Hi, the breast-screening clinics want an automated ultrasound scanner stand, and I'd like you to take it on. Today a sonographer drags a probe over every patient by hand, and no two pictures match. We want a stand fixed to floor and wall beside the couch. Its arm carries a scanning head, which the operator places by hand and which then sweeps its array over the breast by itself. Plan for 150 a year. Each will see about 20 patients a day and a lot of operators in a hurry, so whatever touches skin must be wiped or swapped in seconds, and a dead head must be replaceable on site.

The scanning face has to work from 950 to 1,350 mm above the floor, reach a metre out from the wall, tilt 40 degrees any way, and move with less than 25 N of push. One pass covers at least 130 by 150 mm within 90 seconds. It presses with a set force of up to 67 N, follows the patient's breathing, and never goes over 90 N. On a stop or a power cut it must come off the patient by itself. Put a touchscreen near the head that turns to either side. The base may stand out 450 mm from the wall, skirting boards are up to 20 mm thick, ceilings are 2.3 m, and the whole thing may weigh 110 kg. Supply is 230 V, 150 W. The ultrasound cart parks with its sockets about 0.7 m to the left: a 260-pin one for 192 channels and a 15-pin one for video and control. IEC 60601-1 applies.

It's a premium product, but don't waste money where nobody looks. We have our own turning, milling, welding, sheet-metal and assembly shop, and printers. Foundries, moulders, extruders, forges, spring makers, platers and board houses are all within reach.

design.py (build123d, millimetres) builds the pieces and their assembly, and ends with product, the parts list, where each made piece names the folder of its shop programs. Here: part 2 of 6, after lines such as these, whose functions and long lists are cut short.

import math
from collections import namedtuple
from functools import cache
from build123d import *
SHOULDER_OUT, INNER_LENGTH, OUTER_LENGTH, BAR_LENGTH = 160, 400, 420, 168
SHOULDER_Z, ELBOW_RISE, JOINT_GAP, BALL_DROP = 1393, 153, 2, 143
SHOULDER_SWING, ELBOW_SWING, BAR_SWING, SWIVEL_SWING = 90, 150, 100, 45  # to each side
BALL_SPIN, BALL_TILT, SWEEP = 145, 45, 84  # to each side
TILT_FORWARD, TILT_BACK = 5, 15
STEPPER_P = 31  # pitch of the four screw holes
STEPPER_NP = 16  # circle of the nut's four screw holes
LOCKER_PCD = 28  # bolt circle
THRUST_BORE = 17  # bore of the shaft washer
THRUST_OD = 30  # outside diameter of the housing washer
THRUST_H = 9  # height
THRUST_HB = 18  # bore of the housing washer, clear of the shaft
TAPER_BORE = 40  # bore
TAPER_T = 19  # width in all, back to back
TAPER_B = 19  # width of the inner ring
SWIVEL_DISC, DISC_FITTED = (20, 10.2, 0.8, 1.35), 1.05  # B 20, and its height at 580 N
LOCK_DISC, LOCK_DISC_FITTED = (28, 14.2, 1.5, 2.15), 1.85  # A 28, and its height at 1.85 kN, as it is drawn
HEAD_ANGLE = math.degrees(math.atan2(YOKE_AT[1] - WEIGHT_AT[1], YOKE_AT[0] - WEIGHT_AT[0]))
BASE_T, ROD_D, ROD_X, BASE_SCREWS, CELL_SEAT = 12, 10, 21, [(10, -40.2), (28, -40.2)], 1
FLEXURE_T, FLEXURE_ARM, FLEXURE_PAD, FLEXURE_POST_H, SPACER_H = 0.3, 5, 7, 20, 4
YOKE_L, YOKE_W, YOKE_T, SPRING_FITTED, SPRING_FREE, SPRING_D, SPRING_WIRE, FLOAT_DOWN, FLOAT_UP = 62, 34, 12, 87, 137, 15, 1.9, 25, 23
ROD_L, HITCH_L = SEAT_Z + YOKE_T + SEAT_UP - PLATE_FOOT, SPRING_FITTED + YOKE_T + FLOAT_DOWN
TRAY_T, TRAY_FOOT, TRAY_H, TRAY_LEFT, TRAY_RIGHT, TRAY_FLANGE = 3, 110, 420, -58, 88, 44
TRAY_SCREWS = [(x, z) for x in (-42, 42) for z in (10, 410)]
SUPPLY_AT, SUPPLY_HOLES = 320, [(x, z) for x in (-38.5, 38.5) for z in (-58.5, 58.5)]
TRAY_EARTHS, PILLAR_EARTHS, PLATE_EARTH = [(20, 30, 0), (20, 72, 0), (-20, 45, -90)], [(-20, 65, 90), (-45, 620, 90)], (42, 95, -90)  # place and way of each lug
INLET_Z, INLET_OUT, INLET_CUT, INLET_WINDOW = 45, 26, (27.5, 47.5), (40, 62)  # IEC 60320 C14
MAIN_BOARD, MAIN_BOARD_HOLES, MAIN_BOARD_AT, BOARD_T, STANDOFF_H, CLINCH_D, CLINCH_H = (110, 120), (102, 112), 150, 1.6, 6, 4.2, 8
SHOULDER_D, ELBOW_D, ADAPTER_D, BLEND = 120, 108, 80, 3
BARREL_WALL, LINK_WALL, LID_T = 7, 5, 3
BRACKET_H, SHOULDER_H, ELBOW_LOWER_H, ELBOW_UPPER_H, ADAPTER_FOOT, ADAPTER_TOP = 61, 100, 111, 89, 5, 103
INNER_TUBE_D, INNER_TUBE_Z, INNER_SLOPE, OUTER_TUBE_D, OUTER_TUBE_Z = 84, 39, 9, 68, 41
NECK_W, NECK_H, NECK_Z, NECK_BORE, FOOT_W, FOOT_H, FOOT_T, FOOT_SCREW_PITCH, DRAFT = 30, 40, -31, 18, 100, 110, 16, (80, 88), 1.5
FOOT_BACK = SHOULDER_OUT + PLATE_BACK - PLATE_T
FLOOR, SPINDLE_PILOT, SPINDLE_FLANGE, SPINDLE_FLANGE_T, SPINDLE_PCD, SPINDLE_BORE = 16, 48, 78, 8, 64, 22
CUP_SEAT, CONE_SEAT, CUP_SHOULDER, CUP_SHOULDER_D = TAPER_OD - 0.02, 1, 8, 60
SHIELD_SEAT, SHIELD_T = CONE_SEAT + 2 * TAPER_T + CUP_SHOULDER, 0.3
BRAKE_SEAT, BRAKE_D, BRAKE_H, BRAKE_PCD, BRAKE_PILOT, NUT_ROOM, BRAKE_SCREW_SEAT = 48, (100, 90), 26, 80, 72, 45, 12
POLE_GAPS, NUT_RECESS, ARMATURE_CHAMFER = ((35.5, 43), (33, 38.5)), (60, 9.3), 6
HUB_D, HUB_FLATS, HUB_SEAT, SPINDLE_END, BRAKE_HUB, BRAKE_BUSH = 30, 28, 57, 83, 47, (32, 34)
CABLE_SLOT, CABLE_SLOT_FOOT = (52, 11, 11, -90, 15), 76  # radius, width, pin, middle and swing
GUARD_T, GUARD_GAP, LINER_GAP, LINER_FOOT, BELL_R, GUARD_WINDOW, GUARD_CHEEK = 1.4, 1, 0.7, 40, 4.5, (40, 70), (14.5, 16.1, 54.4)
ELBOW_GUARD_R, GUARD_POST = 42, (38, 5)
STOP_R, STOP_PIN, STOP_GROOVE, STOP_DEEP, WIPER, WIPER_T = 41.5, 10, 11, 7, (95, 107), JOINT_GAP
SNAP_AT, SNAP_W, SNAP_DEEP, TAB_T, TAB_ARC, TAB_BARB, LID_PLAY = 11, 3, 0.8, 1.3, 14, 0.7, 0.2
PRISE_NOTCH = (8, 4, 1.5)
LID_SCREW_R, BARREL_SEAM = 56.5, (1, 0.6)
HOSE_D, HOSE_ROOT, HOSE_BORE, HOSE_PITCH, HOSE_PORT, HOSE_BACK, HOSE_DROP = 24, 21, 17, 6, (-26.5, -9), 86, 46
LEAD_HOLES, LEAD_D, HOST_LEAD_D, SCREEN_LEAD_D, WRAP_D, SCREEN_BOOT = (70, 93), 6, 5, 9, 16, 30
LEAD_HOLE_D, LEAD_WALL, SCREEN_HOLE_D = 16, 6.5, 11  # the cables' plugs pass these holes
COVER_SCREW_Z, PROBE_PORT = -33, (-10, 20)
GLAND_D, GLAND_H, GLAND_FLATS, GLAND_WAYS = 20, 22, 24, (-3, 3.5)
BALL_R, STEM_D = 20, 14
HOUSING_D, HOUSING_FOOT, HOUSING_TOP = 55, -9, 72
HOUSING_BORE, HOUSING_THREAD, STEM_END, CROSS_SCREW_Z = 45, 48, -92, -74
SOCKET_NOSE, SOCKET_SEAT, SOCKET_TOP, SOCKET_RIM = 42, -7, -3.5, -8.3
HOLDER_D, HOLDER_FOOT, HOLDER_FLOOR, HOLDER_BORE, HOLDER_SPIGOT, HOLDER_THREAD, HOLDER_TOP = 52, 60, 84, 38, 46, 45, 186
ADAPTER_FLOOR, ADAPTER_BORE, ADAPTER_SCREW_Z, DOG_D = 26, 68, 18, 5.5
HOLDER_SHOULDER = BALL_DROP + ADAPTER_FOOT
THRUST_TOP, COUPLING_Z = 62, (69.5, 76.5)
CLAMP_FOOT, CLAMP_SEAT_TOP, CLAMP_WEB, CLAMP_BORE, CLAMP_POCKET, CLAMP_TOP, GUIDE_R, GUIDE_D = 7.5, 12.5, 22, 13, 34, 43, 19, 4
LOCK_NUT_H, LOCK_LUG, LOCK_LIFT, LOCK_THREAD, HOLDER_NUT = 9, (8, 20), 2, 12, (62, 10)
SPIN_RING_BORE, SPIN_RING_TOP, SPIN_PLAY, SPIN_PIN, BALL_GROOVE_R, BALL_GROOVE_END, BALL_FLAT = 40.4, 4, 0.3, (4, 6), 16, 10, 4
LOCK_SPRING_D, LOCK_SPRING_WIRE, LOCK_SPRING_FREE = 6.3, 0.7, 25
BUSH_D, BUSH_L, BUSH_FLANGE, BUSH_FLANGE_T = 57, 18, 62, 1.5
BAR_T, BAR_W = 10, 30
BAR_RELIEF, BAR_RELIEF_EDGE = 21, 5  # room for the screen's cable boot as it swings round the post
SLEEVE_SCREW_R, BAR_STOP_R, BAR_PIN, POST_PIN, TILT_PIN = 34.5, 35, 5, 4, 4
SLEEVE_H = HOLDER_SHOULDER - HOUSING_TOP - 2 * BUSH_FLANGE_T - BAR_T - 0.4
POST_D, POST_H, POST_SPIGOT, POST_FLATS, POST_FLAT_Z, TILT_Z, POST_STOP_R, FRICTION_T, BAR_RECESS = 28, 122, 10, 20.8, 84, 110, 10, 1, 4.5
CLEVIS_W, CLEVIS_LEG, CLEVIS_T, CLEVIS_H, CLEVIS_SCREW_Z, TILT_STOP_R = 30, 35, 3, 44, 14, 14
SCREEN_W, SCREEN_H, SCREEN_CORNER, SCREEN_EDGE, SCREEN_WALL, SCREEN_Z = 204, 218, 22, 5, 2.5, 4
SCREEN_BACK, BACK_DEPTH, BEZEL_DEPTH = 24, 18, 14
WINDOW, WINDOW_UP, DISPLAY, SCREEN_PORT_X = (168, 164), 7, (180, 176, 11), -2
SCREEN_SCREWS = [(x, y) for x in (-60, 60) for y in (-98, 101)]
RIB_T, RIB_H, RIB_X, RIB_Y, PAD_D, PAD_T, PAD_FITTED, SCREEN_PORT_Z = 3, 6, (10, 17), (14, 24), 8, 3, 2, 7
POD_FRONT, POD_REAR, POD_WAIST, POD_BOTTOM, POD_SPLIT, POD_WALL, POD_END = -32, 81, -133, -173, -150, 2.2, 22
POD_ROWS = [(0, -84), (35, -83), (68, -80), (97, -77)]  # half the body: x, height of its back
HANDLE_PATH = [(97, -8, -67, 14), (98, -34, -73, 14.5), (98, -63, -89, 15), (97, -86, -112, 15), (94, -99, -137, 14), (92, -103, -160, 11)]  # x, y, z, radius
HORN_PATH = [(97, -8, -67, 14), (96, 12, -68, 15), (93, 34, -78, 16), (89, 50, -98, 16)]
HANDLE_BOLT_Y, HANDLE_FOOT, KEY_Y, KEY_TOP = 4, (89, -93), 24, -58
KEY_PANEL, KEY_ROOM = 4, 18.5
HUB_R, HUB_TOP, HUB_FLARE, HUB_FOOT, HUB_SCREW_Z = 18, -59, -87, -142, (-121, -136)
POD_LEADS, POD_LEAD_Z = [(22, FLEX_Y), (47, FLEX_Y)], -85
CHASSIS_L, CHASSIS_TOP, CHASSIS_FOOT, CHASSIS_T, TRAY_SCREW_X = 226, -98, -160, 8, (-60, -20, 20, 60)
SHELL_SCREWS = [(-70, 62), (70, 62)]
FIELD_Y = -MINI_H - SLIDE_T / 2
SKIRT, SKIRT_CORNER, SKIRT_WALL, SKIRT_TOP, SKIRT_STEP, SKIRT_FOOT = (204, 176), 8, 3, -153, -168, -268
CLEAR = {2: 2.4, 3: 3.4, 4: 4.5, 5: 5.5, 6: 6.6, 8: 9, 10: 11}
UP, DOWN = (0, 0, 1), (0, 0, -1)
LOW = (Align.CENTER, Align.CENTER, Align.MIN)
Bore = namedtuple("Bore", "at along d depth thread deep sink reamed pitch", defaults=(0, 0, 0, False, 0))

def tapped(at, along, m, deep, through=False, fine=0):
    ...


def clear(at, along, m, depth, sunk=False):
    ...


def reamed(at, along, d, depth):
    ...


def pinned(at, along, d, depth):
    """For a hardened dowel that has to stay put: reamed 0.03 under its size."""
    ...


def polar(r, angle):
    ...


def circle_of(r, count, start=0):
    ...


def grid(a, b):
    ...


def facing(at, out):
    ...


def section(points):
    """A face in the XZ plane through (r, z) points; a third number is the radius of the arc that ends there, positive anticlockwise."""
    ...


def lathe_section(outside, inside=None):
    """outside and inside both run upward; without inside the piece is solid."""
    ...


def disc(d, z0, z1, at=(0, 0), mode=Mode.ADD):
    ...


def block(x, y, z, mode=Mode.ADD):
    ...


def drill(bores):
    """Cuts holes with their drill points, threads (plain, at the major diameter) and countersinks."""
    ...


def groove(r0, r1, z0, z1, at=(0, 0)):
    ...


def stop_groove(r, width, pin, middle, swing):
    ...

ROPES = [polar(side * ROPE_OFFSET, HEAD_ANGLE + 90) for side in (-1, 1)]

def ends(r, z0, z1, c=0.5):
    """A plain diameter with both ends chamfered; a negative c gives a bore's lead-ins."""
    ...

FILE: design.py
def make_motor_flexure():
    """Two corners are on the base and two on the motor: it takes the motor's torque, but yields along the screw at 8 N/mm, so the whole load goes through the cell."""
    with BuildPart() as flexure:
        with BuildSketch() as sketch:
            Rectangle(STEPPER_P + FLEXURE_ARM, STEPPER_P + FLEXURE_ARM)
            Rectangle(STEPPER_P - FLEXURE_ARM, STEPPER_P - FLEXURE_ARM, mode=Mode.SUBTRACT)
            with GridLocations(STEPPER_P, STEPPER_P, 2, 2):
                Rectangle(FLEXURE_PAD, FLEXURE_PAD)
            fillet(sketch.vertices(), 0.45)
            with GridLocations(STEPPER_P, STEPPER_P, 2, 2):
                Circle(CLEAR[3] / 2, mode=Mode.SUBTRACT)
        extrude(amount=FLEXURE_T)
    return flexure.part


ROD_HOLES = [tapped((0, 0, 0), UP, 6, 15), tapped((0, 0, ROD_L), DOWN, 6, 15)]
GUIDE_ROD = ends(ROD_D / 2 - 0.025, 0, ROD_L)


def make_guide_rod():
    with BuildPart() as rod:
        revolve(lathe_section(GUIDE_ROD), Axis.Z)
        drill(ROD_HOLES)
    return rod.part


HITCH_HOLES = [tapped((0, 0, 0), UP, 5, 14), tapped((0, 0, HITCH_L), DOWN, 6, 15)]
HITCH_ROD = ends(ROD_D / 2 - 0.025, 0, HITCH_L)


def make_hitch_rod():
    """Each rope pulls through a rod and a spring of its own, so that 1 mm between the ropes' lengths shifts only 2 N."""
    with BuildPart() as rod:
        revolve(lathe_section(HITCH_ROD), Axis.Z)
        drill(HITCH_HOLES)
    return rod.part


ROD_BORES = [reamed((x, 0, YOKE_T), DOWN, d, YOKE_T + 2) for x, d in ((-ROD_X, ROD_D), (ROD_X, ROD_D + 0.3))]  # the second takes up the rods' pitch
NUT_SCREWS = circle_of(STEPPER_NP / 2, 2, HEAD_ANGLE)
SEAT_HOLES = [*ROD_BORES, Bore((0, 0, YOKE_T), DOWN, 10.4, YOKE_T + 1), *(reamed((*at, YOKE_T), DOWN, ROD_D, YOKE_T + 2) for at in ROPES), *(tapped((*at, YOKE_T), DOWN, 3, YOKE_T, True) for at in NUT_SCREWS)]


def make_spring_seat():
    with BuildPart() as seat:
        with BuildSketch():
            RectangleRounded(YOKE_L, YOKE_W, 8)
        extrude(amount=YOKE_T)
        drill(SEAT_HOLES)
    return seat.part


def make_coil_spring(outer, wire, fitted):
    with BuildPart() as spring:
        disc(outer, 0, fitted)
        disc(outer - 2 * wire, 0, fitted, mode=Mode.SUBTRACT)
    return spring.part


def make_float_spring():
    return make_coil_spring(SPRING_D, SPRING_WIRE, SPRING_FITTED)


MAIN_STANDOFFS = [(x, MAIN_BOARD_AT + y) for x, y in grid(*MAIN_BOARD_HOLES)]
TRAY_HOLES = [
    *(clear((x, SUPPLY_AT + z, 0), UP, 3, TRAY_T, sunk=True) for x, z in SUPPLY_HOLES),
    *(Bore((*at, TRAY_T), DOWN, CLINCH_D, TRAY_T + 1) for at in MAIN_STANDOFFS),
    *(Bore((x, y, TRAY_T), DOWN, 4, TRAY_T + 1) for x, y, _ in TRAY_EARTHS),
]


def make_electronics_tray():
    with BuildPart() as tray:
        with BuildSketch(Plane.XZ):
            Polygon((TRAY_LEFT, 0), (TRAY_RIGHT, 0), (TRAY_RIGHT, TRAY_FLANGE), (TRAY_RIGHT - TRAY_T, TRAY_FLANGE), (TRAY_RIGHT - TRAY_T, TRAY_T), (TRAY_LEFT, TRAY_T), align=None)
            fillet(vertices().sort_by_distance((TRAY_RIGHT, 0))[0], 2 * TRAY_T)
            fillet(vertices().sort_by_distance((TRAY_RIGHT - TRAY_T, TRAY_T))[0], TRAY_T)
        extrude(amount=-TRAY_H)
        with Locations((TRAY_RIGHT, INLET_Z, INLET_OUT)):
            Box(4 * TRAY_T, *INLET_CUT[::-1], mode=Mode.SUBTRACT)
        drill(TRAY_HOLES + [clear((*at, TRAY_T), DOWN, 4, TRAY_T) for at in TRAY_SCREWS])
    return tray.part


def make_board(size, holes, hole_d=3.2):
    with BuildPart() as board:
        with BuildSketch():
            RectangleRounded(*size, 2)
            with Locations(*grid(*holes)):
                Circle(hole_d / 2, mode=Mode.SUBTRACT)
        extrude(amount=BOARD_T)
    return board.part


def make_column_board():
    return make_board(MAIN_BOARD, MAIN_BOARD_HOLES)


# ================================================================ links and pivots
SHOULDER_BORE, ELBOW_BORE = SHOULDER_D - 2 * BARREL_WALL, ELBOW_D - 2 * BARREL_WALL
SPINDLE_SCREWS, BRAKE_SCREWS = circle_of(SPINDLE_PCD / 2, 6), circle_of(BRAKE_PCD / 2, 6)
LEAD_IN = 0.5


def chamber(d, floor, mouth):
    """The wall of a barrel's room from its floor up, with the groove that its lid snaps into."""
    r = d / 2
    return [(r, floor), (r, mouth - SNAP_AT - SNAP_W), (r + SNAP_DEEP, mouth - SNAP_AT - SNAP_W), (r + SNAP_DEEP, mouth - SNAP_AT), (r, mouth - SNAP_AT), (r, mouth - LEAD_IN), (r + LEAD_IN, mouth)]


def seat_room(pilot, floor, d, height):
    """A barrel that carries a spindle or the lock's holder, from its joint face."""
    return lathe_section([(pilot / 2 + LEAD_IN, 0), (pilot / 2, LEAD_IN), (pilot / 2, floor - LEAD_IN), (pilot / 2 + LEAD_IN, floor), *chamber(d, floor, height)])


def bearing_room(d, height):
    """A barrel that carries two bearings and a brake, from its joint face; the brake's pilot bore also takes the nut's socket wrench."""
    cup, pilot, low = CUP_SEAT / 2, BRAKE_PILOT / 2, CONE_SEAT + TAPER_T
    return lathe_section([(cup + LEAD_IN, 0), (cup, LEAD_IN), (cup, low), (CUP_SHOULDER_D / 2, low), (CUP_SHOULDER_D / 2, low + CUP_SHOULDER), (cup, low + CUP_SHOULDER),
                          (cup, NUT_ROOM - LEAD_IN), (cup + LEAD_IN, NUT_ROOM), (pilot, NUT_ROOM), (pilot, BRAKE_SEAT - LEAD_IN), (pilot + LEAD_IN, BRAKE_SEAT), *chamber(d, BRAKE_SEAT, height)])


def spun(face, at=Location()):
    return Solid.revolve(face, 360, Axis.Z).moved(at)


def link_tube(d, z, slope, length):
    return Solid.make_cylinder(d / 2, length / math.cos(math.radians(slope)), Plane((0, 0, z), x_dir=(0, math.sin(math.radians(slope)), math.cos(math.radians(slope))), z_dir=(0, *polar(1, 180 - slope))))


def drafted(width, low, high):
    """A section across y whose top and bottom fall away from the parting plane x = 0."""
    fall = width / 2 * math.tan(math.radians(DRAFT))
    return [(0, low), (width / 2, low + fall), (width / 2, high - fall), (0, high), (-width / 2, high - fall), (-width / 2, low + fall)]


def bracket_body(stock=0):
    """Barrel, neck and foot of the shoulder bracket, with machining stock on the foot's back."""
    with BuildPart() as body:
        with BuildSketch(Plane.XZ.offset(-FOOT_BACK + FOOT_T)) as foot:
            Polygon(*drafted(FOOT_W, NECK_Z - FOOT_H / 2, NECK_Z + FOOT_H / 2), align=None)
            fillet(foot.vertices().filter_by(lambda v: abs(v.X) > 1), 6)
        extrude(amount=-FOOT_T - 2 * stock)
        with BuildSketch(Plane.XY.offset(NECK_Z)):
            Polygon(*drafted(FOOT_W + 2, FOOT_BACK - FOOT_T, FOOT_BACK + (stock + 1.3 if stock else 3)), align=None)
        extrude(amount=FOOT_H, both=True, mode=Mode.INTERSECT)
        with BuildSketch(Plane.XZ) as neck:
            Polygon(*drafted(NECK_W, NECK_Z - NECK_H / 2, NECK_Z + NECK_H / 2), align=None)
            fillet(neck.vertices().filter_by(lambda v: abs(v.X) > 1), 5)
        extrude(amount=FOOT_T / 2 - FOOT_BACK)
        with Locations(Rot(0, 0, -90)):
            disc(SHOULDER_D, -BRACKET_H, 0)
        roots = [e for e in body.edges() if abs(e.center().X) <= NECK_W / 2 + 0.01 and abs(e.center().Z - NECK_Z) <= NECK_H / 2 + 0.01 and 0 < e.center().Y < FOOT_BACK - FOOT_T / 2 and e.bounding_box().size.Y < 5]
        fillet(roots, BLEND - 0.5)
    return body.part


BRACKET_TOP_HOLES = [*(tapped((*at, 0), DOWN, 6, FLOOR, True) for at in SPINDLE_SCREWS), pinned((0, STOP_R, 0), DOWN, STOP_PIN, FLOOR + 2)]
BRACKET_BACK_HOLES = [*(clear((x, FOOT_BACK, NECK_Z + z), (0, -1, 0), 8, FOOT_T) for x, z in grid(*FOOT_SCREW_PITCH)), Bore((0, FOOT_BACK, NECK_Z), (0, -1, 0), NECK_BORE, FOOT_BACK - SHOULDER_BORE / 2 + 3)]
COVER_SCREW_HOLE = tapped((0, -SHOULDER_D / 2, COVER_SCREW_Z), (0, 1, 0), 6, BARREL_WALL, True)
LID_SCREWS = circle_of(LID_SCREW_R, 3, 0)
LID_SCREW_HOLES = [tapped((*at, -BRACKET_H), UP, 3, 6) for at in LID_SCREWS]
FOOT_SCREW_SEAT, FOOT_SCREW_HEAD, LEAD_GROOVE, GROOVE_COVER, FOOT_NOTCH = 8, 14, (16, 9), (64, 26, 0.8), (44, 23)


def foot_notches():
    """Behind the slot the foot is no higher than the neck, so that 25 mm stay free for a finger at each end of the lift, even with the buffer pressed flat"""
    with BuildSketch(Plane.XZ.offset(-FOOT_BACK)) as notches:
        with Locations(*[(0, NECK_Z + side * (FOOT_NOTCH[1] + FOOT_NOTCH[0] / 2)) for side in (-1, 1)]):
            RectangleRounded(FOOT_NOTCH[0], FOOT_NOTCH[0], 6.5)
    return notches.sketch


def cover_seat():
    with BuildSketch(Plane.XZ.offset(-FOOT_BACK)) as seat:
        with Locations((FOOT_W / 2, NECK_Z)):
            RectangleRounded(2 * GROOVE_COVER[0], GROOVE_COVER[1], 5.5)
    return seat.sketch


def make_shoulder_bracket():
    body, notches, seat = bracket_body(), foot_notches(), cover_seat()
    with BuildPart() as bracket:
        add(body)
        extrude(notches, amount=FOOT_T + 1, dir=(0, -1, 0), mode=Mode.SUBTRACT)
        extrude(seat, amount=GROOVE_COVER[2] + 0.2, dir=(0, -1, 0), mode=Mode.SUBTRACT)
        add(spun(seat_room(SPINDLE_PILOT, FLOOR, SHOULDER_BORE, BRACKET_H), Rot(180, 0, 0)), mode=Mode.SUBTRACT)
        with BuildSketch(Plane.XZ.offset(-FOOT_BACK)):  # the cables leave sideways, in front of the slot strip
            with Locations((FOOT_W / 2, NECK_Z)):
                SlotCenterToCenter(FOOT_W, LEAD_GROOVE[0])
        extrude(amount=LEAD_GROOVE[1], mode=Mode.SUBTRACT)
        with BuildSketch(Plane.XZ.offset(-FOOT_BACK + FOOT_SCREW_SEAT)):
            with Locations(*[(x, NECK_Z + z) for x, z in grid(*FOOT_SCREW_PITCH)]):
                Circle(FOOT_SCREW_HEAD / 2)
        extrude(amount=FOOT_T - FOOT_SCREW_SEAT, mode=Mode.SUBTRACT)
        drill([*BRACKET_TOP_HOLES, *BRACKET_BACK_HOLES, *LID_SCREW_HOLES, COVER_SCREW_HOLE])
    return bracket.part


def make_groove_cover():
    """Keeps the cables in the bracket's groove off the slot strip"""
    with BuildPart() as cover:
        with BuildSketch():
            with Locations((FOOT_W / 2 - GROOVE_COVER[0] / 2, 0)):
                RectangleRounded(GROOVE_COVER[0] - 0.6, GROOVE_COVER[1] - 0.6, 5.5)
        extrude(amount=GROOVE_COVER[2])
    return cover.part


ELBOW_SEAT = Pos(0, -INNER_LENGTH, ELBOW_RISE) * Rot(0, 180, 0)
BRAKE_HOLES = [[tapped(tuple((at * Pos(x, y, BRAKE_SEAT)).position), way, 4, 10) for x, y in BRAKE_SCREWS] for at, way in ((Location(), DOWN), (ELBOW_SEAT, UP))]
HOSE_Y = HOSE_BACK - INNER_LENGTH
HOSE_Z = INNER_TUBE_Z - HOSE_Y * math.tan(math.radians(INNER_SLOPE)) - INNER_TUBE_D / 2 / math.cos(math.radians(INNER_SLOPE))
BEARING_BOSS = 98


def inner_link_bore():
    """The room in the inner link's tube: it stops at the bearing bosses and opens into the brake chambers."""
    with BuildPart() as bore:
        add(link_tube(INNER_TUBE_D - 2 * LINK_WALL, INNER_TUBE_Z, INNER_SLOPE, INNER_LENGTH))
        disc(BEARING_BOSS, -10, BRAKE_SEAT + 3, mode=Mode.SUBTRACT)
        disc(BEARING_BOSS - 8, ELBOW_RISE - BRAKE_SEAT - 3, ELBOW_RISE + 10, (0, -INNER_LENGTH), Mode.SUBTRACT)
    return bore.part


def link_body(barrels, tube, blends):
    """Two barrels (diameter, foot, top, y) and the tube between them, blended where they meet."""
    with BuildPart() as body:
        for (d, foot, top, y), turn in zip(barrels, (90, -90)):
            with Locations(Pos(0, y) * Rot(0, 0, turn)):
                disc(d, foot, top)
        add(tube)
        for (d, _, _, y), blend in zip(barrels, blends):
            fillet([e for e in body.edges().filter_by(GeomType.BSPLINE) if abs(math.dist(tuple(e @ 0.5)[:2], (0, y)) - d / 2) < 0.01], blend)
    return body.part


INNER_BARRELS = [(SHOULDER_D, 0, SHOULDER_H, 0), (ELBOW_D, ELBOW_RISE - ELBOW_LOWER_H, ELBOW_RISE, -INNER_LENGTH)]
OUTER_BARRELS = [(ELBOW_D, 0, ELBOW_UPPER_H, 0), (ADAPTER_D, ADAPTER_FOOT, ADAPTER_TOP, -OUTER_LENGTH)]


def inner_link_body():
    tube = link_tube(INNER_TUBE_D, INNER_TUBE_Z, INNER_SLOPE, INNER_LENGTH - 60).moved(Pos(0, *polar(30, 180 - INNER_SLOPE)))
    return link_body(INNER_BARRELS, tube, (BLEND, BLEND))


def outer_link_body():
    return link_body(OUTER_BARRELS, link_tube(OUTER_TUBE_D, OUTER_TUBE_Z, 0, OUTER_LENGTH), (BLEND, BLEND / 2))


def link_stop_grooves():
    return stop_groove(STOP_R, STOP_GROOVE, STOP_PIN, 90, SHOULDER_SWING), stop_groove(STOP_R, STOP_GROOVE, STOP_PIN, -90, ELBOW_SWING).moved(ELBOW_SEAT)


def make_inner_link():
    body, bore, grooves, slot = inner_link_body(), inner_link_bore(), link_stop_grooves(), stop_groove(*CABLE_SLOT).moved(Pos(0, 0, CABLE_SLOT_FOOT))
    with BuildPart() as link:
        add(body)
        add(bore, mode=Mode.SUBTRACT)
        add([spun(bearing_room(SHOULDER_BORE, SHOULDER_H)), spun(bearing_room(ELBOW_BORE, ELBOW_LOWER_H), ELBOW_SEAT)], mode=Mode.SUBTRACT)
        for sketch, way in zip(grooves, (UP, DOWN)):
            extrude(sketch, amount=STOP_DEEP, dir=way, mode=Mode.SUBTRACT)
        extrude(slot, amount=SHOULDER_H - CABLE_SLOT_FOOT, dir=UP, mode=Mode.SUBTRACT)  # the cables pass the shoulder's brake here
        disc(HOSE_D, HOSE_Z - 10, HOSE_Z + 15, (0, HOSE_Y), Mode.SUBTRACT)
        drill(BRAKE_HOLES[0] + BRAKE_HOLES[1])
    return link.part


ADAPTER_AT = Pos(0, -OUTER_LENGTH, ADAPTER_FOOT)
SEAM_Y = BARREL_SEAM[1] - OUTER_LENGTH - ADAPTER_D / 2
OUTER_FOOT_HOLES = [
    *(tapped((*at, 0), UP, 6, FLOOR, True) for at in SPINDLE_SCREWS),
    pinned((0, -STOP_R, 0), UP, STOP_PIN, FLOOR + 2),
    pinned((0, BAR_STOP_R - OUTER_LENGTH, ADAPTER_FOOT), UP, BAR_PIN, 17),
    *(Bore((0, y - OUTER_LENGTH, OUTER_TUBE_Z - OUTER_TUBE_D / 2), UP, LEAD_HOLE_D, LEAD_WALL + 1) for y in LEAD_HOLES),
]
SCREEN_LEAD_ANGLE, SCREEN_LEAD_Z, SCREEN_LEAD_FALL = 20, 56, 45
SCREEN_LEAD_WAY = Vector(*polar(math.cos(math.radians(SCREEN_LEAD_FALL)), SCREEN_LEAD_ANGLE), -math.sin(math.radians(SCREEN_LEAD_FALL)))
SCREEN_LEAD_AT = Vector(*polar(ADAPTER_D / 2, SCREEN_LEAD_ANGLE), SCREEN_LEAD_Z) + Vector(0, -OUTER_LENGTH, 0)
OUTER_SIDE_HOLES = [
    tapped((0, -OUTER_LENGTH - ADAPTER_D / 2, ADAPTER_FOOT + ADAPTER_SCREW_Z), (0, 1, 0), 8, (ADAPTER_D - HOLDER_SPIGOT) / 2, True),
    Bore(tuple(SCREEN_LEAD_AT + SCREEN_LEAD_WAY * 6), tuple(-SCREEN_LEAD_WAY), SCREEN_HOLE_D, 21),  # the screen's cable
]


def outer_link_bore():
    with BuildPart() as bore:
        add(link_tube(OUTER_TUBE_D - 2 * LINK_WALL, OUTER_TUBE_Z, 0, OUTER_LENGTH))
        disc(ELBOW_BORE + 6, -10, FLOOR + 3, mode=Mode.SUBTRACT)
        disc(ADAPTER_D + 4, -10, ADAPTER_FOOT + ADAPTER_FLOOR + 3, (0, -OUTER_LENGTH), Mode.SUBTRACT)
    return bore.part


def make_outer_link():
    body, bore = outer_link_body(), outer_link_bore()
    with BuildPart() as link:
        add(body)
        add(bore, mode=Mode.SUBTRACT)
        add([spun(seat_room(SPINDLE_PILOT, FLOOR, ELBOW_BORE, ELBOW_UPPER_H)), spun(seat_room(HOLDER_SPIGOT, ADAPTER_FLOOR, ADAPTER_BORE, ADAPTER_TOP - ADAPTER_FOOT), ADAPTER_AT)], mode=Mode.SUBTRACT)
        block((-BARREL_SEAM[0] / 2, BARREL_SEAM[0] / 2), (SEAM_Y - 2, SEAM_Y), (ADAPTER_FOOT, ADAPTER_TOP), Mode.SUBTRACT)  # the seam down the adapter's front
        drill(OUTER_FOOT_HOLES + OUTER_SIDE_HOLES)
    return link.part


SPINDLE_FACE, HUB_FLAT_Z = -JOINT_GAP - FLOOR, HUB_SEAT + 0.5
SPINDLE_FOOT = SPINDLE_FACE - SPINDLE_FLANGE_T
CONE_FIT, CONE_SLIP = (TAPER_BORE + 0.014) / 2, (TAPER_BORE - 0.02) / 2  # k6 under the first cone, g6 under the one that the nut adjusts
SPINDLE = ([*ends(SPINDLE_FLANGE / 2, SPINDLE_FOOT, SPINDLE_FACE), (SPINDLE_PILOT / 2 - 0.015, SPINDLE_FACE), (SPINDLE_PILOT / 2 - 0.015, CONE_SEAT - 0.5), (SPINDLE_PILOT / 2 - 0.5, CONE_SEAT),
            (CONE_FIT, CONE_SEAT), (CONE_FIT, CONE_SEAT + TAPER_B), (CONE_SLIP, CONE_SEAT + TAPER_B + 1), (CONE_SLIP, HUB_SEAT - 1.2), (CONE_SLIP - 1.2, HUB_SEAT), (HUB_D / 2, HUB_SEAT), (HUB_D / 2, SPINDLE_END - 0.5), (HUB_D / 2 - 0.5, SPINDLE_END)],
           ends(SPINDLE_BORE / 2, SPINDLE_FOOT, SPINDLE_END, -1.5))
SPINDLE_RELIEF = (TAPER_BORE / 2 - 1.15, SHIELD_SEAT - 4, SHIELD_SEAT - 1)  # M40 x 1.5
SPINDLE_HOLES = [clear((*at, SPINDLE_FOOT), UP, 6, SPINDLE_FLANGE_T) for at in SPINDLE_SCREWS]


def make_spindle():
    with BuildPart() as spindle:
        revolve(lathe_section(*SPINDLE), Axis.Z)
        groove(SPINDLE_RELIEF[0], TAPER_BORE, *SPINDLE_RELIEF[1:])
        for side in (-1, 1):  # flats for the brake's hub
            block((side * HUB_FLATS / 2, side * HUB_D), (-HUB_D, HUB_D), (HUB_FLAT_Z, SPINDLE_END), Mode.SUBTRACT)
        drill(SPINDLE_HOLES)
    return spindle.part


def make_wiper_ring():
    with BuildPart() as ring:  # soft felt that just fills the joint's gap, so that it doesn't drag
        disc(WIPER[1], 0, WIPER_T)
        disc(WIPER[0], 0, WIPER_T, mode=Mode.SUBTRACT)
    return ring.part


def make_lid(d, bore):
    """A barrel's lid on z = 0, with six tabs that snap into the chamber below; their ramps let it be prised off."""
    r, ramp, tip = bore / 2 - LID_PLAY, LID_PLAY - SNAP_AT, 0.2 - SNAP_AT - SNAP_W
    crest = ramp - TAB_BARB
    tab = Solid.revolve(section([(r - TAB_T, 1), (r - TAB_T, tip), (r - 0.2, tip), (r + TAB_BARB, crest - 0.3), (r + TAB_BARB, crest), (r, ramp), (r, 1)]), TAB_ARC, Axis.Z)
    with BuildPart() as lid:
        revolve(lathe_section([(d / 2, 0), (d / 2, LID_T - 2), (d / 2 - 2, LID_T, 2)]), Axis.Z)
        with PolarLocations(0, 6, -TAB_ARC / 2):
            add(tab)
        block((-PRISE_NOTCH[0] / 2, PRISE_NOTCH[0] / 2), (d / 2 - PRISE_NOTCH[1], d / 2), (0, PRISE_NOTCH[2]), Mode.SUBTRACT)
    return lid.part


def make_shoulder_lid():
    return make_lid(SHOULDER_D, SHOULDER_BORE)


def make_elbow_lid():
    return make_lid(ELBOW_D, ELBOW_BORE)


def make_adapter_lid():
    return make_lid(ADAPTER_D, ADAPTER_BORE)


GUARD_FOOT = SPINDLE_END + GUARD_GAP
GUARD_TOP = GUARD_FOOT + GUARD_T


def guard_section(rim):
    """A liner that hangs clear in the spindle's bore, a round mouth, and a disc over the brake's armature that ends in these points."""
    outer = SPINDLE_BORE / 2 - LINER_GAP
    inner, bell = outer - GUARD_T, BELL_R - GUARD_T
    return section([(inner + 0.6, LINER_FOOT), (outer, LINER_FOOT), (outer, GUARD_FOOT - bell), (outer + bell, GUARD_FOOT, -bell), *rim,
                    (inner + BELL_R, GUARD_TOP), (inner, GUARD_TOP - BELL_R, BELL_R), (inner, LINER_FOOT + 2)])

def make_brake_guard():
    """It turns with the inner link, like the cables on it, and keeps them off the shoulder's spindle and armature. Its cheeks stand in the cables' slot, under the lid"""
    inner, outer = BRAKE_D[0] / 2 + GUARD_GAP, SHOULDER_BORE / 2 - 0.3
    slope = BRAKE_D[0] / 2 - ARMATURE_CHAMFER + SPINDLE_END + GUARD_GAP * math.sqrt(2)  # r + z along the chamfer
    over = slope + GUARD_T * math.sqrt(2)
    face = guard_section([(slope - GUARD_FOOT, GUARD_FOOT), (inner, slope - inner), (inner, BRAKE_SEAT), (outer, BRAKE_SEAT), (outer, over - outer), (over - GUARD_TOP, GUARD_TOP)])
    near, far, reach = GUARD_CHEEK
    with BuildPart() as guard:
        revolve(face, Axis.Z)
        fillet(guard.edges().filter_by(GeomType.CIRCLE).filter_by(lambda e: abs(e.radius - over + GUARD_TOP) < 0.01), 3)
        block((-GUARD_WINDOW[0] / 2, GUARD_WINDOW[0] / 2), (-SHOULDER_BORE, -HUB_D), (BRAKE_SEAT, GUARD_WINDOW[1]), Mode.SUBTRACT)  # for the brake's leads
        for side in (-1, 1):
            block((side * near, side * far), (-reach, -HUB_D), (GUARD_FOOT + 0.5, SHOULDER_H - LID_PLAY))
    return guard.part


def make_hose_lid():
    """It carries the elbow's guard on three posts, so that the cables touch nothing that turns against them."""
    plain, at = make_elbow_lid(), (-HOSE_PORT[0], HOSE_PORT[1])
    face = guard_section([(ELBOW_GUARD_R, GUARD_FOOT), (ELBOW_GUARD_R, GUARD_TOP)]).moved(Pos(0, 0, -ELBOW_LOWER_H))
    with BuildPart() as lid:
        add(plain)
        revolve(face, Axis.Z)
        for spot in circle_of(GUARD_POST[0], 3, 60):
            disc(GUARD_POST[1], GUARD_FOOT - ELBOW_LOWER_H, 1, spot)
        disc(HOSE_D, 0, LID_T, at, Mode.SUBTRACT)
    return lid.part


def make_bracket_lid():
    plain, at, reach = make_shoulder_lid(), (-PROBE_PORT[0], PROBE_PORT[1]), BRACKET_H + COVER_SCREW_Z
    with BuildPart() as lid:
        add(plain)
        block((-7, 7), (-SHOULDER_BORE / 2 + 3, -SHOULDER_BORE / 2 + 9), (-reach - 7, 1))  # the set screw enters this lug, so that a pull on the cable can't take the lid off
        drill([clear((0, -SHOULDER_BORE / 2 + 3, -reach), (0, 1, 0), 6, 6)])
        disc(GLAND_D + 0.3, 0, LID_T, at, Mode.SUBTRACT)
        drill([clear((-x, y, LID_T), DOWN, 3, LID_T - 1) for x, y in LID_SCREWS])
    return lid.part


# ================================================================ ball joint and its lock
def on_ball(z, r=BALL_R):
    return math.sqrt(r * r - z * z), z


CENTRE_HOLE, SEAT_R, BALL_GROOVE_W, BALL_GROOVE_ARC = 3, BALL_R + 0.02, SPIN_PIN[0] + 0.5, BALL_TILT + 1
BALL_TOP = on_ball(BALL_FLAT / 2)[0]
BALL = ([(STEM_D / 2 - 0.52, STEM_END), (STEM_D / 2 - 0.02, STEM_END + 0.5), (STEM_D / 2 - 0.02, -on_ball(STEM_D / 2 - 0.02)[0]), (BALL_R, 0, BALL_R), (BALL_FLAT / 2, BALL_TOP, BALL_R)],
        [(CENTRE_HOLE / 2, STEM_END), (0, STEM_END + 0.866 * CENTRE_HOLE), (0, BALL_TOP)])
BALL_HOLES = [tapped((0, STEM_D / 2, CROSS_SCREW_Z), (0, -1, 0), 5, STEM_D, True)]


def make_ball():
    """A whole sphere, so that both seats bear all round at any tilt; the spin ring's pin runs in its groove."""
    with BuildPart() as ball:
        revolve(lathe_section(*BALL), Axis.Z)
        with BuildSketch(Plane.YZ):
            SlotArc(Edge.make_three_point_arc(*(polar(BALL_GROOVE_R + BALL_GROOVE_END, a) for a in (-BALL_GROOVE_ARC, 0, BALL_GROOVE_ARC))), 2 * BALL_GROOVE_END)
        extrude(amount=BALL_GROOVE_W / 2, both=True, mode=Mode.SUBTRACT)
        drill(BALL_HOLES)
    return ball.part


SOCKET = ([(SOCKET_NOSE / 2 - 0.4, SOCKET_RIM), (SOCKET_NOSE / 2 - 0.1, SOCKET_RIM + 0.3), (SOCKET_NOSE / 2 - 0.1, SOCKET_SEAT), *ends(HOUSING_BORE / 2 + 0.02, SOCKET_SEAT, SOCKET_TOP, 0.3)],
          [on_ball(SOCKET_RIM, SEAT_R), (*on_ball(SOCKET_TOP - 0.3, SEAT_R), SEAT_R), (SEAT_R, SOCKET_TOP)])


def make_turned(profile):
    with BuildPart() as piece:
        revolve(lathe_section(*profile), Axis.Z)
    return piece.part


def make_socket():
    return make_turned(SOCKET)


HOUSING_RELIEF = (HOUSING_THREAD / 2 + 0.2, HOLDER_FOOT - 4, HOLDER_FOOT - 1)  # M48 x 1.5
HOUSING = (ends(HOUSING_D / 2, HOUSING_FOOT, HOUSING_TOP, 0.3),
           [(SOCKET_NOSE / 2, HOUSING_FOOT), (SOCKET_NOSE / 2, SOCKET_SEAT), (HOUSING_BORE / 2, SOCKET_SEAT), (HOUSING_BORE / 2, SOCKET_TOP), (HOUSING_BORE / 2 + 0.1, SOCKET_TOP + 0.5),
            (HOUSING_BORE / 2 + 0.1, HOUSING_RELIEF[1]), (HOUSING_THREAD / 2, HOUSING_RELIEF[1]), (HOUSING_THREAD / 2, HOUSING_TOP - 0.3), (HOUSING_THREAD / 2 + 0.3, HOUSING_TOP)])


def make_socket_housing():
    with BuildPart() as housing:
        revolve(lathe_section(*HOUSING), Axis.Z)
        groove(HOUSING_BORE / 2, *HOUSING_RELIEF)
    return housing.part


HOLDER_NUT_Z = HOLDER_SHOULDER + ADAPTER_FLOOR
HOLDER = ([(HOUSING_THREAD / 2 - 1.2, HOLDER_FOOT), (HOUSING_THREAD / 2, HOLDER_FOOT + 1.2), (HOUSING_THREAD / 2, HOUSING_TOP), *ends(HOLDER_D / 2 - 0.1, HOUSING_TOP, HOLDER_SHOULDER, 0.3),
           (HOLDER_SPIGOT / 2 - 0.015, HOLDER_SHOULDER), (HOLDER_SPIGOT / 2 - 0.015, HOLDER_NUT_Z - 3), (HOLDER_THREAD / 2, HOLDER_NUT_Z - 2),
           (HOLDER_THREAD / 2, HOLDER_TOP - 1.2), (HOLDER_THREAD / 2 - 1.2, HOLDER_TOP)],
          [(THRUST_OD / 2 + 0.5, HOLDER_FOOT), (THRUST_OD / 2 + 0.5, THRUST_TOP), (THRUST_HB / 2, THRUST_TOP), (THRUST_HB / 2, HOLDER_FLOOR - 3), (11.05, HOLDER_FLOOR - 3), (11.05, HOLDER_FLOOR),
           (HOLDER_BORE / 2, HOLDER_FLOOR), (HOLDER_BORE / 2, HOLDER_TOP - 0.5), (HOLDER_BORE / 2 + 0.5, HOLDER_TOP)])
HOLDER_RELIEFS = [(HOUSING_THREAD / 2 - 1.15, HOUSING_TOP - 3, HOUSING_TOP), (HOLDER_THREAD / 2 - 1.15, HOLDER_NUT_Z - 4, HOLDER_NUT_Z - 1)]
LOCK_MOTOR_SCREWS, GUIDE_PINS, LOCK_SCREW_SEAT, LOCK_SCREW_HEAD = circle_of(LOCKER_PCD / 2, 4, 45), circle_of(GUIDE_R, 3, 90), HOLDER_FLOOR - 10, 6
HOLDER_HOLES = [*(clear((*at, HOLDER_FOOT), UP, 3, HOLDER_FLOOR - HOLDER_FOOT) for at in LOCK_MOTOR_SCREWS), *(pinned((*at, HOLDER_FOOT), UP, GUIDE_D, 11) for at in GUIDE_PINS)]
HOLDER_SIDE_HOLES = [*(Bore((HOLDER_D / 2, 0, z), (-1, 0, 0), 4.5, HOLDER_D / 2 - 6) for z in COUPLING_Z),  # for the key that tightens the coupling
                     Bore((0, -HOLDER_SPIGOT / 2, HOLDER_SHOULDER + ADAPTER_SCREW_Z), (0, 1, 0), DOG_D + 0.1, 5)]


def make_motor_holder():
    with BuildPart() as holder:
        revolve(lathe_section(*HOLDER), Axis.Z)
        for r, z0, z1 in HOLDER_RELIEFS:
            groove(r, HOLDER_D / 2 + 1, z0, z1)
        for at in LOCK_MOTOR_SCREWS:
            disc(LOCK_SCREW_HEAD, HOLDER_FOOT, LOCK_SCREW_SEAT, at, Mode.SUBTRACT)
        drill(HOLDER_HOLES + HOLDER_SIDE_HOLES)
    return holder.part


HOLDER_NUT_SECTION = ends(HOLDER_NUT[0] / 2, 0, HOLDER_NUT[1]), [(HOLDER_THREAD / 2, 0), (HOLDER_THREAD / 2, HOLDER_NUT[1])]
HOLDER_NUT_HOLES = [Bore((*at, HOLDER_NUT[1]), DOWN, 4, 5) for at in circle_of((HOLDER_NUT[0] + HOLDER_THREAD) / 4, 4)]  # for a tubular pin wrench that goes over the motor


def make_holder_nut():
    with BuildPart() as nut:
        revolve(lathe_section(*HOLDER_NUT_SECTION), Axis.Z)
        drill(HOLDER_NUT_HOLES)
    return nut.part


COLLAR_TOP, LOCK_SHAFT_TOP, LOCK_SHAFT_TIP, LOCK_SHANK = THRUST_TOP - THRUST_H, HOLDER_FLOOR - 3.5, CLAMP_POCKET + 0.5, THRUST_BORE - 0.2
LOCK_SHAFT = [(LOCK_THREAD / 2 - 1, LOCK_SHAFT_TIP), (LOCK_THREAD / 2, LOCK_SHAFT_TIP + 1), (LOCK_THREAD / 2, COLLAR_TOP - 3), *ends(12, COLLAR_TOP - 3, COLLAR_TOP, 0.3),
              (THRUST_BORE / 2 + 0.005, COLLAR_TOP), (THRUST_BORE / 2 + 0.005, COLLAR_TOP + 3.5), (LOCK_SHANK / 2, COLLAR_TOP + 4), (LOCK_SHANK / 2, LOCK_SHAFT_TOP - 0.5), (LOCK_SHANK / 2 - 0.5, LOCK_SHAFT_TOP)]
LOCK_SHAFT_RELIEF = (LOCK_THREAD / 2 - 1.1, COLLAR_TOP - 5.5, COLLAR_TOP - 3)  # M12 x 1.5
LOCK_SHAFT_HOLES = [reamed((0, 0, LOCK_SHAFT_TOP), DOWN, 8, 19), *(tapped((LOCK_SHANK / 2, 0, z), (-1, 0, 0), 4, 5, True) for z in COUPLING_Z)]


def make_lock_shaft():
    with BuildPart() as shaft:
        revolve(lathe_section(LOCK_SHAFT), Axis.Z)
        groove(LOCK_SHAFT_RELIEF[0], LOCK_THREAD, *LOCK_SHAFT_RELIEF[1:])
        drill(LOCK_SHAFT_HOLES)
    return shaft.part


LOCK_NUT_Z = CLAMP_POCKET + 2 * LOCK_DISC_FITTED


def lock_nut_outline(play=0, reach=LOCK_LUG[1]):
    """As wide as the disc springs under it, with a lug that keeps it from turning."""
    with BuildSketch() as outline:
        Circle((LOCK_DISC[0] + play) / 2)
        Rectangle(LOCK_LUG[0] + play, reach, align=(Align.CENTER, Align.MAX))
        fillet(outline.vertices().group_by(Axis.Y)[0], 3.2)
        fillet(outline.vertices().filter_by(lambda v: abs(math.hypot(v.X, v.Y) - (LOCK_DISC[0] + play) / 2) < 0.01 and -LOCK_DISC[0] / 2 - play < v.Y < -1), 3.2 - play / 2)
    return outline.sketch


def make_lock_nut():
    outline = lock_nut_outline()
    with BuildPart() as nut:
        extrude(outline, amount=LOCK_NUT_H, dir=UP)
        disc(LOCK_THREAD, 0, LOCK_NUT_H, mode=Mode.SUBTRACT)
    return nut.part


SPIN_LUG_FOOT, SPIN_LUG_TOP, SPIN_LUG_ARC = SPIN_RING_TOP + SPIN_PLAY, CLAMP_FOOT - SPIN_PLAY, 180 - BALL_SPIN
CLAMP = (ends(HOUSING_BORE / 2, SPIN_LUG_FOOT, CLAMP_TOP, 0.3),
         [(SPIN_RING_BORE / 2, SPIN_LUG_FOOT), (SPIN_RING_BORE / 2, CLAMP_FOOT), on_ball(CLAMP_FOOT), (*on_ball(CLAMP_SEAT_TOP), BALL_R), (on_ball(CLAMP_SEAT_TOP)[0], CLAMP_WEB - 2), (14.5, CLAMP_WEB),
          (CLAMP_BORE / 2, CLAMP_WEB), (CLAMP_BORE / 2, CLAMP_TOP)])
CLAMP_HOLES = [reamed((*at, CLAMP_TOP), DOWN, GUIDE_D + 0.1, 17) for at in GUIDE_PINS]
NUT_PLAY, LUG_REACH = 0.5, HOUSING_BORE / 2 + 4


def beside_lug(middle, z):
    """All of a rim but the lug that is left of it."""
    with BuildSketch(Plane.XY.offset(z)) as rest:
        Circle(HOUSING_BORE / 2 + 1)
        Polygon((0, 0), *(polar(HOUSING_BORE, middle + side * SPIN_LUG_ARC / 2) for side in (-1, 1)), align=None, mode=Mode.SUBTRACT)
    return rest.sketch


def make_clamp_sleeve():
    rest, pocket = beside_lug(-90, SPIN_LUG_FOOT), lock_nut_outline(NUT_PLAY, LUG_REACH).moved(Pos(0, 0, CLAMP_POCKET))
    with BuildPart() as sleeve:
        revolve(lathe_section(*CLAMP), Axis.Z)
        extrude(pocket, amount=CLAMP_TOP, dir=UP, mode=Mode.SUBTRACT)
        extrude(rest, amount=CLAMP_FOOT - SPIN_LUG_FOOT, dir=UP, mode=Mode.SUBTRACT)
        drill(CLAMP_HOLES)
    return sleeve.part


SPIN_RING = ends(HOUSING_BORE / 2, SOCKET_TOP, SPIN_LUG_TOP, 0.3), ends(SPIN_RING_BORE / 2, SOCKET_TOP, SPIN_LUG_TOP, -0.3)
SPIN_RING_HOLES = [reamed((0, HOUSING_BORE / 2, 0), (0, -1, 0), SPIN_PIN[0] - 0.02, 5)]


def make_spin_ring():
    """It lies round the ball between both seats and turns with it; after 290 degrees its lug meets that of the clamp sleeve."""
    rest = beside_lug(90, SPIN_RING_TOP)
    with BuildPart() as ring:
        revolve(lathe_section(*SPIN_RING), Axis.Z)
        extrude(rest, amount=SPIN_LUG_TOP, dir=UP, mode=Mode.SUBTRACT)
        drill(SPIN_RING_HOLES)
    return ring.part


def make_lock_spring():
    return make_coil_spring(LOCK_SPRING_D, LOCK_SPRING_WIRE, HOLDER_FOOT - CLAMP_TOP)


# ================================================================ screen
BUSH = ([(BUSH_FLANGE / 2, 0), (BUSH_FLANGE / 2, BUSH_FLANGE_T), (BUSH_D / 2 + 0.04, BUSH_FLANGE_T), (BUSH_D / 2 + 0.04, BUSH_L - 0.5), (BUSH_D / 2 - 0.5, BUSH_L)], ends(HOLDER_D / 2, 0, BUSH_L, -0.3))


def make_sleeve_bush():
    return make_turned(BUSH)


SLEEVE = ends(ADAPTER_D / 2, 0, SLEEVE_H), ends(BUSH_D / 2, 0, SLEEVE_H, -0.5)
SLEEVE_SCREWS, DRAG_ANGLE = circle_of(SLEEVE_SCREW_R, 4, 45), 90
SLEEVE_HOLES = [*(tapped((*at, 0), UP, 4, 12) for at in SLEEVE_SCREWS), tapped((*polar(ADAPTER_D / 2, DRAG_ANGLE), SLEEVE_H / 2), (*polar(-1, DRAG_ANGLE), 0), 6, (ADAPTER_D - BUSH_D) / 2, True)]
SLEEVE_STOP, SLEEVE_STOP_DEEP = (BAR_STOP_R, BAR_PIN + 0.4, BAR_PIN, 180, BAR_SWING), 4


def make_screen_sleeve():
    track = stop_groove(*SLEEVE_STOP).moved(Pos(0, 0, SLEEVE_H))
    with BuildPart() as sleeve:
        revolve(lathe_section(*SLEEVE), Axis.Z)
        extrude(track, amount=SLEEVE_STOP_DEEP, dir=DOWN, mode=Mode.SUBTRACT)
        drill(SLEEVE_HOLES)
    return sleeve.part


BAR_STOP, BAR_STOP_DEEP, BAR_RECESS_D, BAR_SCREW_SEAT, BAR_SCREW_HEAD = (POST_STOP_R, POST_PIN + 0.4, POST_PIN, 180, SWIVEL_SWING), 3, SWIVEL_DISC[0] + 1, 4.5, 7.5
BAR_HOLES = [*(clear((*at, 0), UP, 4, BAR_T) for at in SLEEVE_SCREWS), reamed((BAR_LENGTH, 0, 0), UP, POST_SPIGOT, BAR_T + 2)]


def make_screen_bar():
    track = stop_groove(*BAR_STOP).moved(Pos(BAR_LENGTH, 0, BAR_T))
    with BuildLine() as boot_path:
        CenterArc((BAR_LENGTH, 0), (BAR_W + BAR_RELIEF) / 2, -90 - SWIVEL_SWING, SWIVEL_SWING)
    with BuildPart() as bar:
        with BuildSketch() as sketch:
            Circle(ADAPTER_D / 2)
            SlotCenterPoint((BAR_LENGTH / 2, 0), (BAR_LENGTH, 0), BAR_W)
            fillet(sketch.vertices().filter_by(lambda v: 0 < v.X < ADAPTER_D / 2), 6)
            Circle(BUSH_D / 2 + 0.25, mode=Mode.SUBTRACT)
            SlotArc(boot_path.edge(), BAR_RELIEF, mode=Mode.SUBTRACT)
            fillet(sketch.vertices().filter_by(lambda v: BAR_LENGTH / 2 < v.X < BAR_LENGTH - BAR_W / 2 and abs(v.Y + BAR_W / 2) < 0.01), BAR_RELIEF_EDGE)
        extrude(amount=BAR_T)
        extrude(track, amount=BAR_STOP_DEEP, dir=DOWN, mode=Mode.SUBTRACT)
        disc(BAR_RECESS_D, 0, BAR_RECESS, (BAR_LENGTH, 0), Mode.SUBTRACT)
        for at in SLEEVE_SCREWS:
            disc(BAR_SCREW_HEAD, 0, BAR_SCREW_SEAT, at, Mode.SUBTRACT)
        drill(BAR_HOLES)
    return bar.part


POST_FOOT = BAR_RECESS - BAR_T - FRICTION_T - DISC_FITTED
POST = [(POST_SPIGOT / 2 - 0.5, POST_FOOT), (POST_SPIGOT / 2 - 0.02, POST_FOOT + 0.5), (POST_SPIGOT / 2 - 0.02, 0), (POST_D / 2 - 0.3, 0), (POST_D / 2, 0.3), (POST_D / 2, POST_H - 3), (POST_D / 2 - 3, POST_H)]
POST_HOLES = [tapped((0, 0, POST_FOOT), UP, 6, 14), pinned((-POST_STOP_R, 0, 0), UP, POST_PIN, 14),
              Bore((POST_FLATS / 2, 0, TILT_Z), (-1, 0, 0), 6.1, POST_FLATS + 1), pinned((POST_FLATS / 2, 0, TILT_Z - TILT_STOP_R), (-1, 0, 0), TILT_PIN, POST_FLATS + 2)]


def make_screen_post():
    with BuildPart() as post:
        revolve(lathe_section(POST), Axis.Z)
        for side in (-1, 1):
            block((side * POST_FLATS / 2, side * POST_D), (-POST_D, POST_D), (POST_FLAT_Z, POST_H), Mode.SUBTRACT)
        drill(POST_HOLES)
    return post.part


def make_friction_washer():
    with BuildPart() as washer:
        with BuildSketch():
            Circle(POST_D / 2)
            Circle(POST_SPIGOT / 2 + 0.2, mode=Mode.SUBTRACT)
            with Locations((-POST_STOP_R, 0)):
                Circle(POST_PIN / 2 + 0.2, mode=Mode.SUBTRACT)
        extrude(amount=FRICTION_T)
    return washer.part


TILT_STOP_AT = polar(TILT_STOP_R, -90 + (TILT_BACK - TILT_FORWARD) / 2)
TILT_STOP_D = round(TILT_PIN + 4 * TILT_STOP_R * math.sin(math.radians(TILT_BACK + TILT_FORWARD) / 4), 1)
CLEVIS_HOLES = [Bore((CLEVIS_W / 2, 0, 0), (-1, 0, 0), 6.1, CLEVIS_W + 1), Bore((CLEVIS_W / 2, *TILT_STOP_AT), (-1, 0, 0), TILT_STOP_D, CLEVIS_W + 1),
                *(clear((0, -SCREEN_BACK, z), (0, 1, 0), 4, CLEVIS_T) for z in (-CLEVIS_SCREW_Z, CLEVIS_SCREW_Z))]


def make_screen_clevis():
    with BuildPart() as clevis:
        block((-CLEVIS_W / 2, CLEVIS_W / 2), (-SCREEN_BACK, CLEVIS_LEG - SCREEN_BACK), (-CLEVIS_H / 2, CLEVIS_H / 2))
        block((CLEVIS_T - CLEVIS_W / 2, CLEVIS_W / 2 - CLEVIS_T), (CLEVIS_T - SCREEN_BACK, CLEVIS_LEG), (-CLEVIS_H, CLEVIS_H), Mode.SUBTRACT)
        drill(CLEVIS_HOLES)
    return clevis.part


def screen_tray(depth):
    """Half the screen's housing, open at z = 0, with its closed side at z = depth."""
    with BuildPart() as tray:
        with BuildSketch():
            RectangleRounded(SCREEN_W, SCREEN_H, SCREEN_CORNER)
        extrude(amount=depth)
        fillet(tray.edges().group_by(Axis.Z)[-1], SCREEN_EDGE)
        offset(amount=-SCREEN_WALL, openings=tray.faces().sort_by(Axis.Z)[0])
    return tray.part


def make_screen_bezel():
    tray, inner = screen_tray(BEZEL_DEPTH), BEZEL_DEPTH - SCREEN_WALL
    with BuildPart() as bezel:
        add(tray)
        with BuildSketch(Plane.XY.offset(inner)):  # locates the display
            with Locations((0, WINDOW_UP)):
                Rectangle(DISPLAY[0] + 4.8, DISPLAY[1] + 4.8)
                Rectangle(DISPLAY[0] + 0.8, DISPLAY[1] + 0.8, mode=Mode.SUBTRACT)
        extrude(amount=-6)
        with BuildSketch(Plane.XY.offset(inner)):
            with Locations((0, WINDOW_UP)):
                RectangleRounded(*WINDOW, 1)
        with BuildSketch(Plane.XY.offset(BEZEL_DEPTH)):
            with Locations((0, WINDOW_UP)):
                RectangleRounded(WINDOW[0] + 6, WINDOW[1] + 7, 3)
        loft(mode=Mode.SUBTRACT)
        for at in SCREEN_SCREWS:
            disc(7.5, 0, inner + 1, at)
            disc(2.4, 0, inner - 1, at, Mode.SUBTRACT)
    return bezel.part


PAD_POSTS, PAD_SEAT = [(x, y + WINDOW_UP) for x, y in grid(DISPLAY[0] - 20, DISPLAY[1] - 20)], DISPLAY[2] - BEZEL_DEPTH + SCREEN_WALL + PAD_FITTED


def make_screen_back():
    tray, inner = screen_tray(BACK_DEPTH), BACK_DEPTH - SCREEN_WALL
    with BuildPart() as back:
        add(tray)
        for at in PAD_POSTS:  # foam pads on these posts hold the display against the bezel
            disc(PAD_D, PAD_SEAT, inner + 1, at)
        with BuildSketch(Plane.XY.offset(inner + 0.5)):  # ribs carry the clevis's load to the rim
            with Locations(*[(side * x, 0) for x in RIB_X for side in (-1, 1)]):
                Rectangle(RIB_T, SCREEN_H - 4)
            with Locations(*[(0, side * y - SCREEN_Z) for y in RIB_Y for side in (-1, 1)]):
                Rectangle(SCREEN_W - 4, RIB_T)
        extrude(amount=-RIB_H - 0.5)
        for at in SCREEN_SCREWS:
            disc(9.5, 0, inner + 1, at)
            disc(6.2, 3, BACK_DEPTH, at, Mode.SUBTRACT)
            disc(3.3, 0, 3, at, Mode.SUBTRACT)
        for z in (-CLEVIS_SCREW_Z, CLEVIS_SCREW_Z):
            disc(11, 6.5, inner + 1, (0, z - SCREEN_Z))
            disc(3.4, 6.5, BACK_DEPTH, (0, z - SCREEN_Z), Mode.SUBTRACT)
        with BuildSketch(Plane.XY.offset(BACK_DEPTH)):  # vents
            with Locations((-50, 60), (50, 60), (-50, -60), (50, -60)):
                with GridLocations(6, 1, 7, 1):
                    SlotOverall(24, 2, rotation=90)
        extrude(amount=-SCREEN_WALL, mode=Mode.SUBTRACT)
        drill([Bore((-SCREEN_PORT_X, -SCREEN_H / 2, SCREEN_PORT_Z), (0, 1, 0), SCREEN_HOLE_D, 4)])
    return back.part


# ================================================================ pod
def pod_outline(x, top, inset):
    """The body's section at x, so far inside its skin: a rounded back over a nearly square belly."""
    middle, half, points = (POD_FRONT + POD_REAR) / 2, (POD_REAR - POD_FRONT) / 2 - inset, []
    for k in range(24):
        c, s = polar(1, 15 * k + 7.5)
        high, power = (top - POD_WAIST - inset, 3) if s > 0 else (POD_WAIST - POD_BOTTOM - inset, 5)
        reach = (abs(c) ** power + abs(s) ** power) ** (-1 / power)
        points.append((x, middle + half * reach * c, POD_WAIST + high * reach * s))
    return Wire([Edge.make_spline(points, periodic=True, parameters=list(range(25)))])


@cache
def pod_body(wall):
    end, top = POD_ROWS[-1]
    radius = POD_END - wall
    rows = [(x, z, wall) for x, z in POD_ROWS[:-1]] + [(end - 14, top - 1.4, wall)]
    rows += [(end + radius * math.sin(math.radians(a)), top, POD_END - radius * math.cos(math.radians(a))) for a in (0, 20, 40, 60, 80)]
    return Solid.make_loft([pod_outline(*row) for row in [(-x, z, inset) for x, z, inset in rows[:0:-1]] + rows])


def horn(path, side):
    """A round bar through (x, y, z, radius) rows; it starts square to y."""
    spots = [Vector(side * x, y, z) for x, y, z, _ in path]
    ways = [Vector(0, spots[1].Y - spots[0].Y, 0)] + [spots[min(k + 1, len(spots) - 1)] - spots[k - 1] for k in range(1, len(spots))]
    planes = [Plane(at, x_dir=Vector(side, 0, 0) - way.normalized() * (side * way.normalized().X), z_dir=way) for at, way in zip(spots, ways)]
    return Solid.make_loft([Wire.make_circle(row[3], plane) for row, plane in zip(path, planes)])


HANDLE_X, HANDLE_ROOT, HANDLE_Z = HANDLE_PATH[0][:3]
SPIGOT_D, SPIGOT_L, HANDLE_BOLT_SEAT = 14, 19, -58
KEY_SPOTS = [(side * (HANDLE_X - 2), KEY_Y) for side in (-1, 1)]
POD_BLEND, NECK_TOP, NECK_LEAN, FLARE_LEAN = 10, -80, 18, 30


def pod_neck(r, lean, foot, top):
    """A cone round the hub's flare; r: its radius where the flare begins."""
    slope = math.tan(math.radians(lean))
    return Solid.make_cone(r - slope * (foot - HUB_FLARE), r - slope * (top - HUB_FLARE), top - foot, Plane.XY.offset(foot))


def make_pod_shell():
    with BuildPart() as shell:
        add(pod_body(0))
        add([horn(HORN_PATH, side) for side in (-1, 1)])
        fillet(shell.edges(Select.NEW), POD_BLEND)
        add([horn([(*at, r + 0.3) for *at, r in HANDLE_PATH], side) for side in (-1, 1)], mode=Mode.SUBTRACT)
        add(pod_neck(HUB_R + 1.3, NECK_LEAN, POD_WAIST + 25, NECK_TOP + 10))
        fillet(shell.edges(Select.NEW), POD_BLEND)
        disc(3 * HUB_R, NECK_TOP, HUB_TOP, mode=Mode.SUBTRACT)
        add(pod_body(POD_WALL), mode=Mode.SUBTRACT)
        split(bisect_by=Plane.XY.offset(POD_SPLIT))
        for at in SHELL_SCREWS:
            disc(8, POD_SPLIT, -90, at)
            disc(2.4, POD_SPLIT, POD_SPLIT + 12, at, Mode.SUBTRACT)
        disc(2 * HUB_R + 0.6, -105, HUB_FLARE, mode=Mode.SUBTRACT)
        add(pod_neck(HUB_R + 0.3, FLARE_LEAN, HUB_FLARE, NECK_TOP), mode=Mode.SUBTRACT)
        for at in POD_LEADS:  # flat seats for the grommets
            disc(LEAD_HOLE_D + 10, POD_LEAD_Z - LEAD_WALL, POD_LEAD_Z + 2, at)
            disc(LEAD_HOLE_D + 5, POD_LEAD_Z, -70, at, Mode.SUBTRACT)
            disc(LEAD_HOLE_D, -100, -70, at, Mode.SUBTRACT)
        for x in (-HANDLE_X, HANDLE_X):
            disc(8, CHASSIS_TOP, -76, (x, HANDLE_BOLT_Y))  # the handle's bolt goes on into the chassis
            disc(CLEAR[4], CHASSIS_TOP, -40, (x, HANDLE_BOLT_Y), Mode.SUBTRACT)
            disc(8, HANDLE_BOLT_SEAT, -40, (x, HANDLE_BOLT_Y), Mode.SUBTRACT)
            with Locations(facing((x, HANDLE_ROOT, HANDLE_Z), (0, 1, 0))):
                Cylinder(SPIGOT_D / 2 + 0.2, SPIGOT_L + 0.5, align=LOW, mode=Mode.SUBTRACT)
        for at in KEY_SPOTS:
            disc(KEY_ROOM + 3, KEY_TOP - 14, KEY_TOP, at)
            disc(KEY_ROOM + 4, KEY_TOP, -40, at, Mode.SUBTRACT)
            disc(12.3, -95, KEY_TOP, at, Mode.SUBTRACT)
            disc(KEY_ROOM, -95, KEY_TOP - KEY_PANEL, at, Mode.SUBTRACT)  # for the key's nut and its socket wrench
    return shell.part


SKIRT_REAR, SKIRT_FRONT = FIELD_Y + SKIRT[1] / 2, FIELD_Y - SKIRT[1] / 2
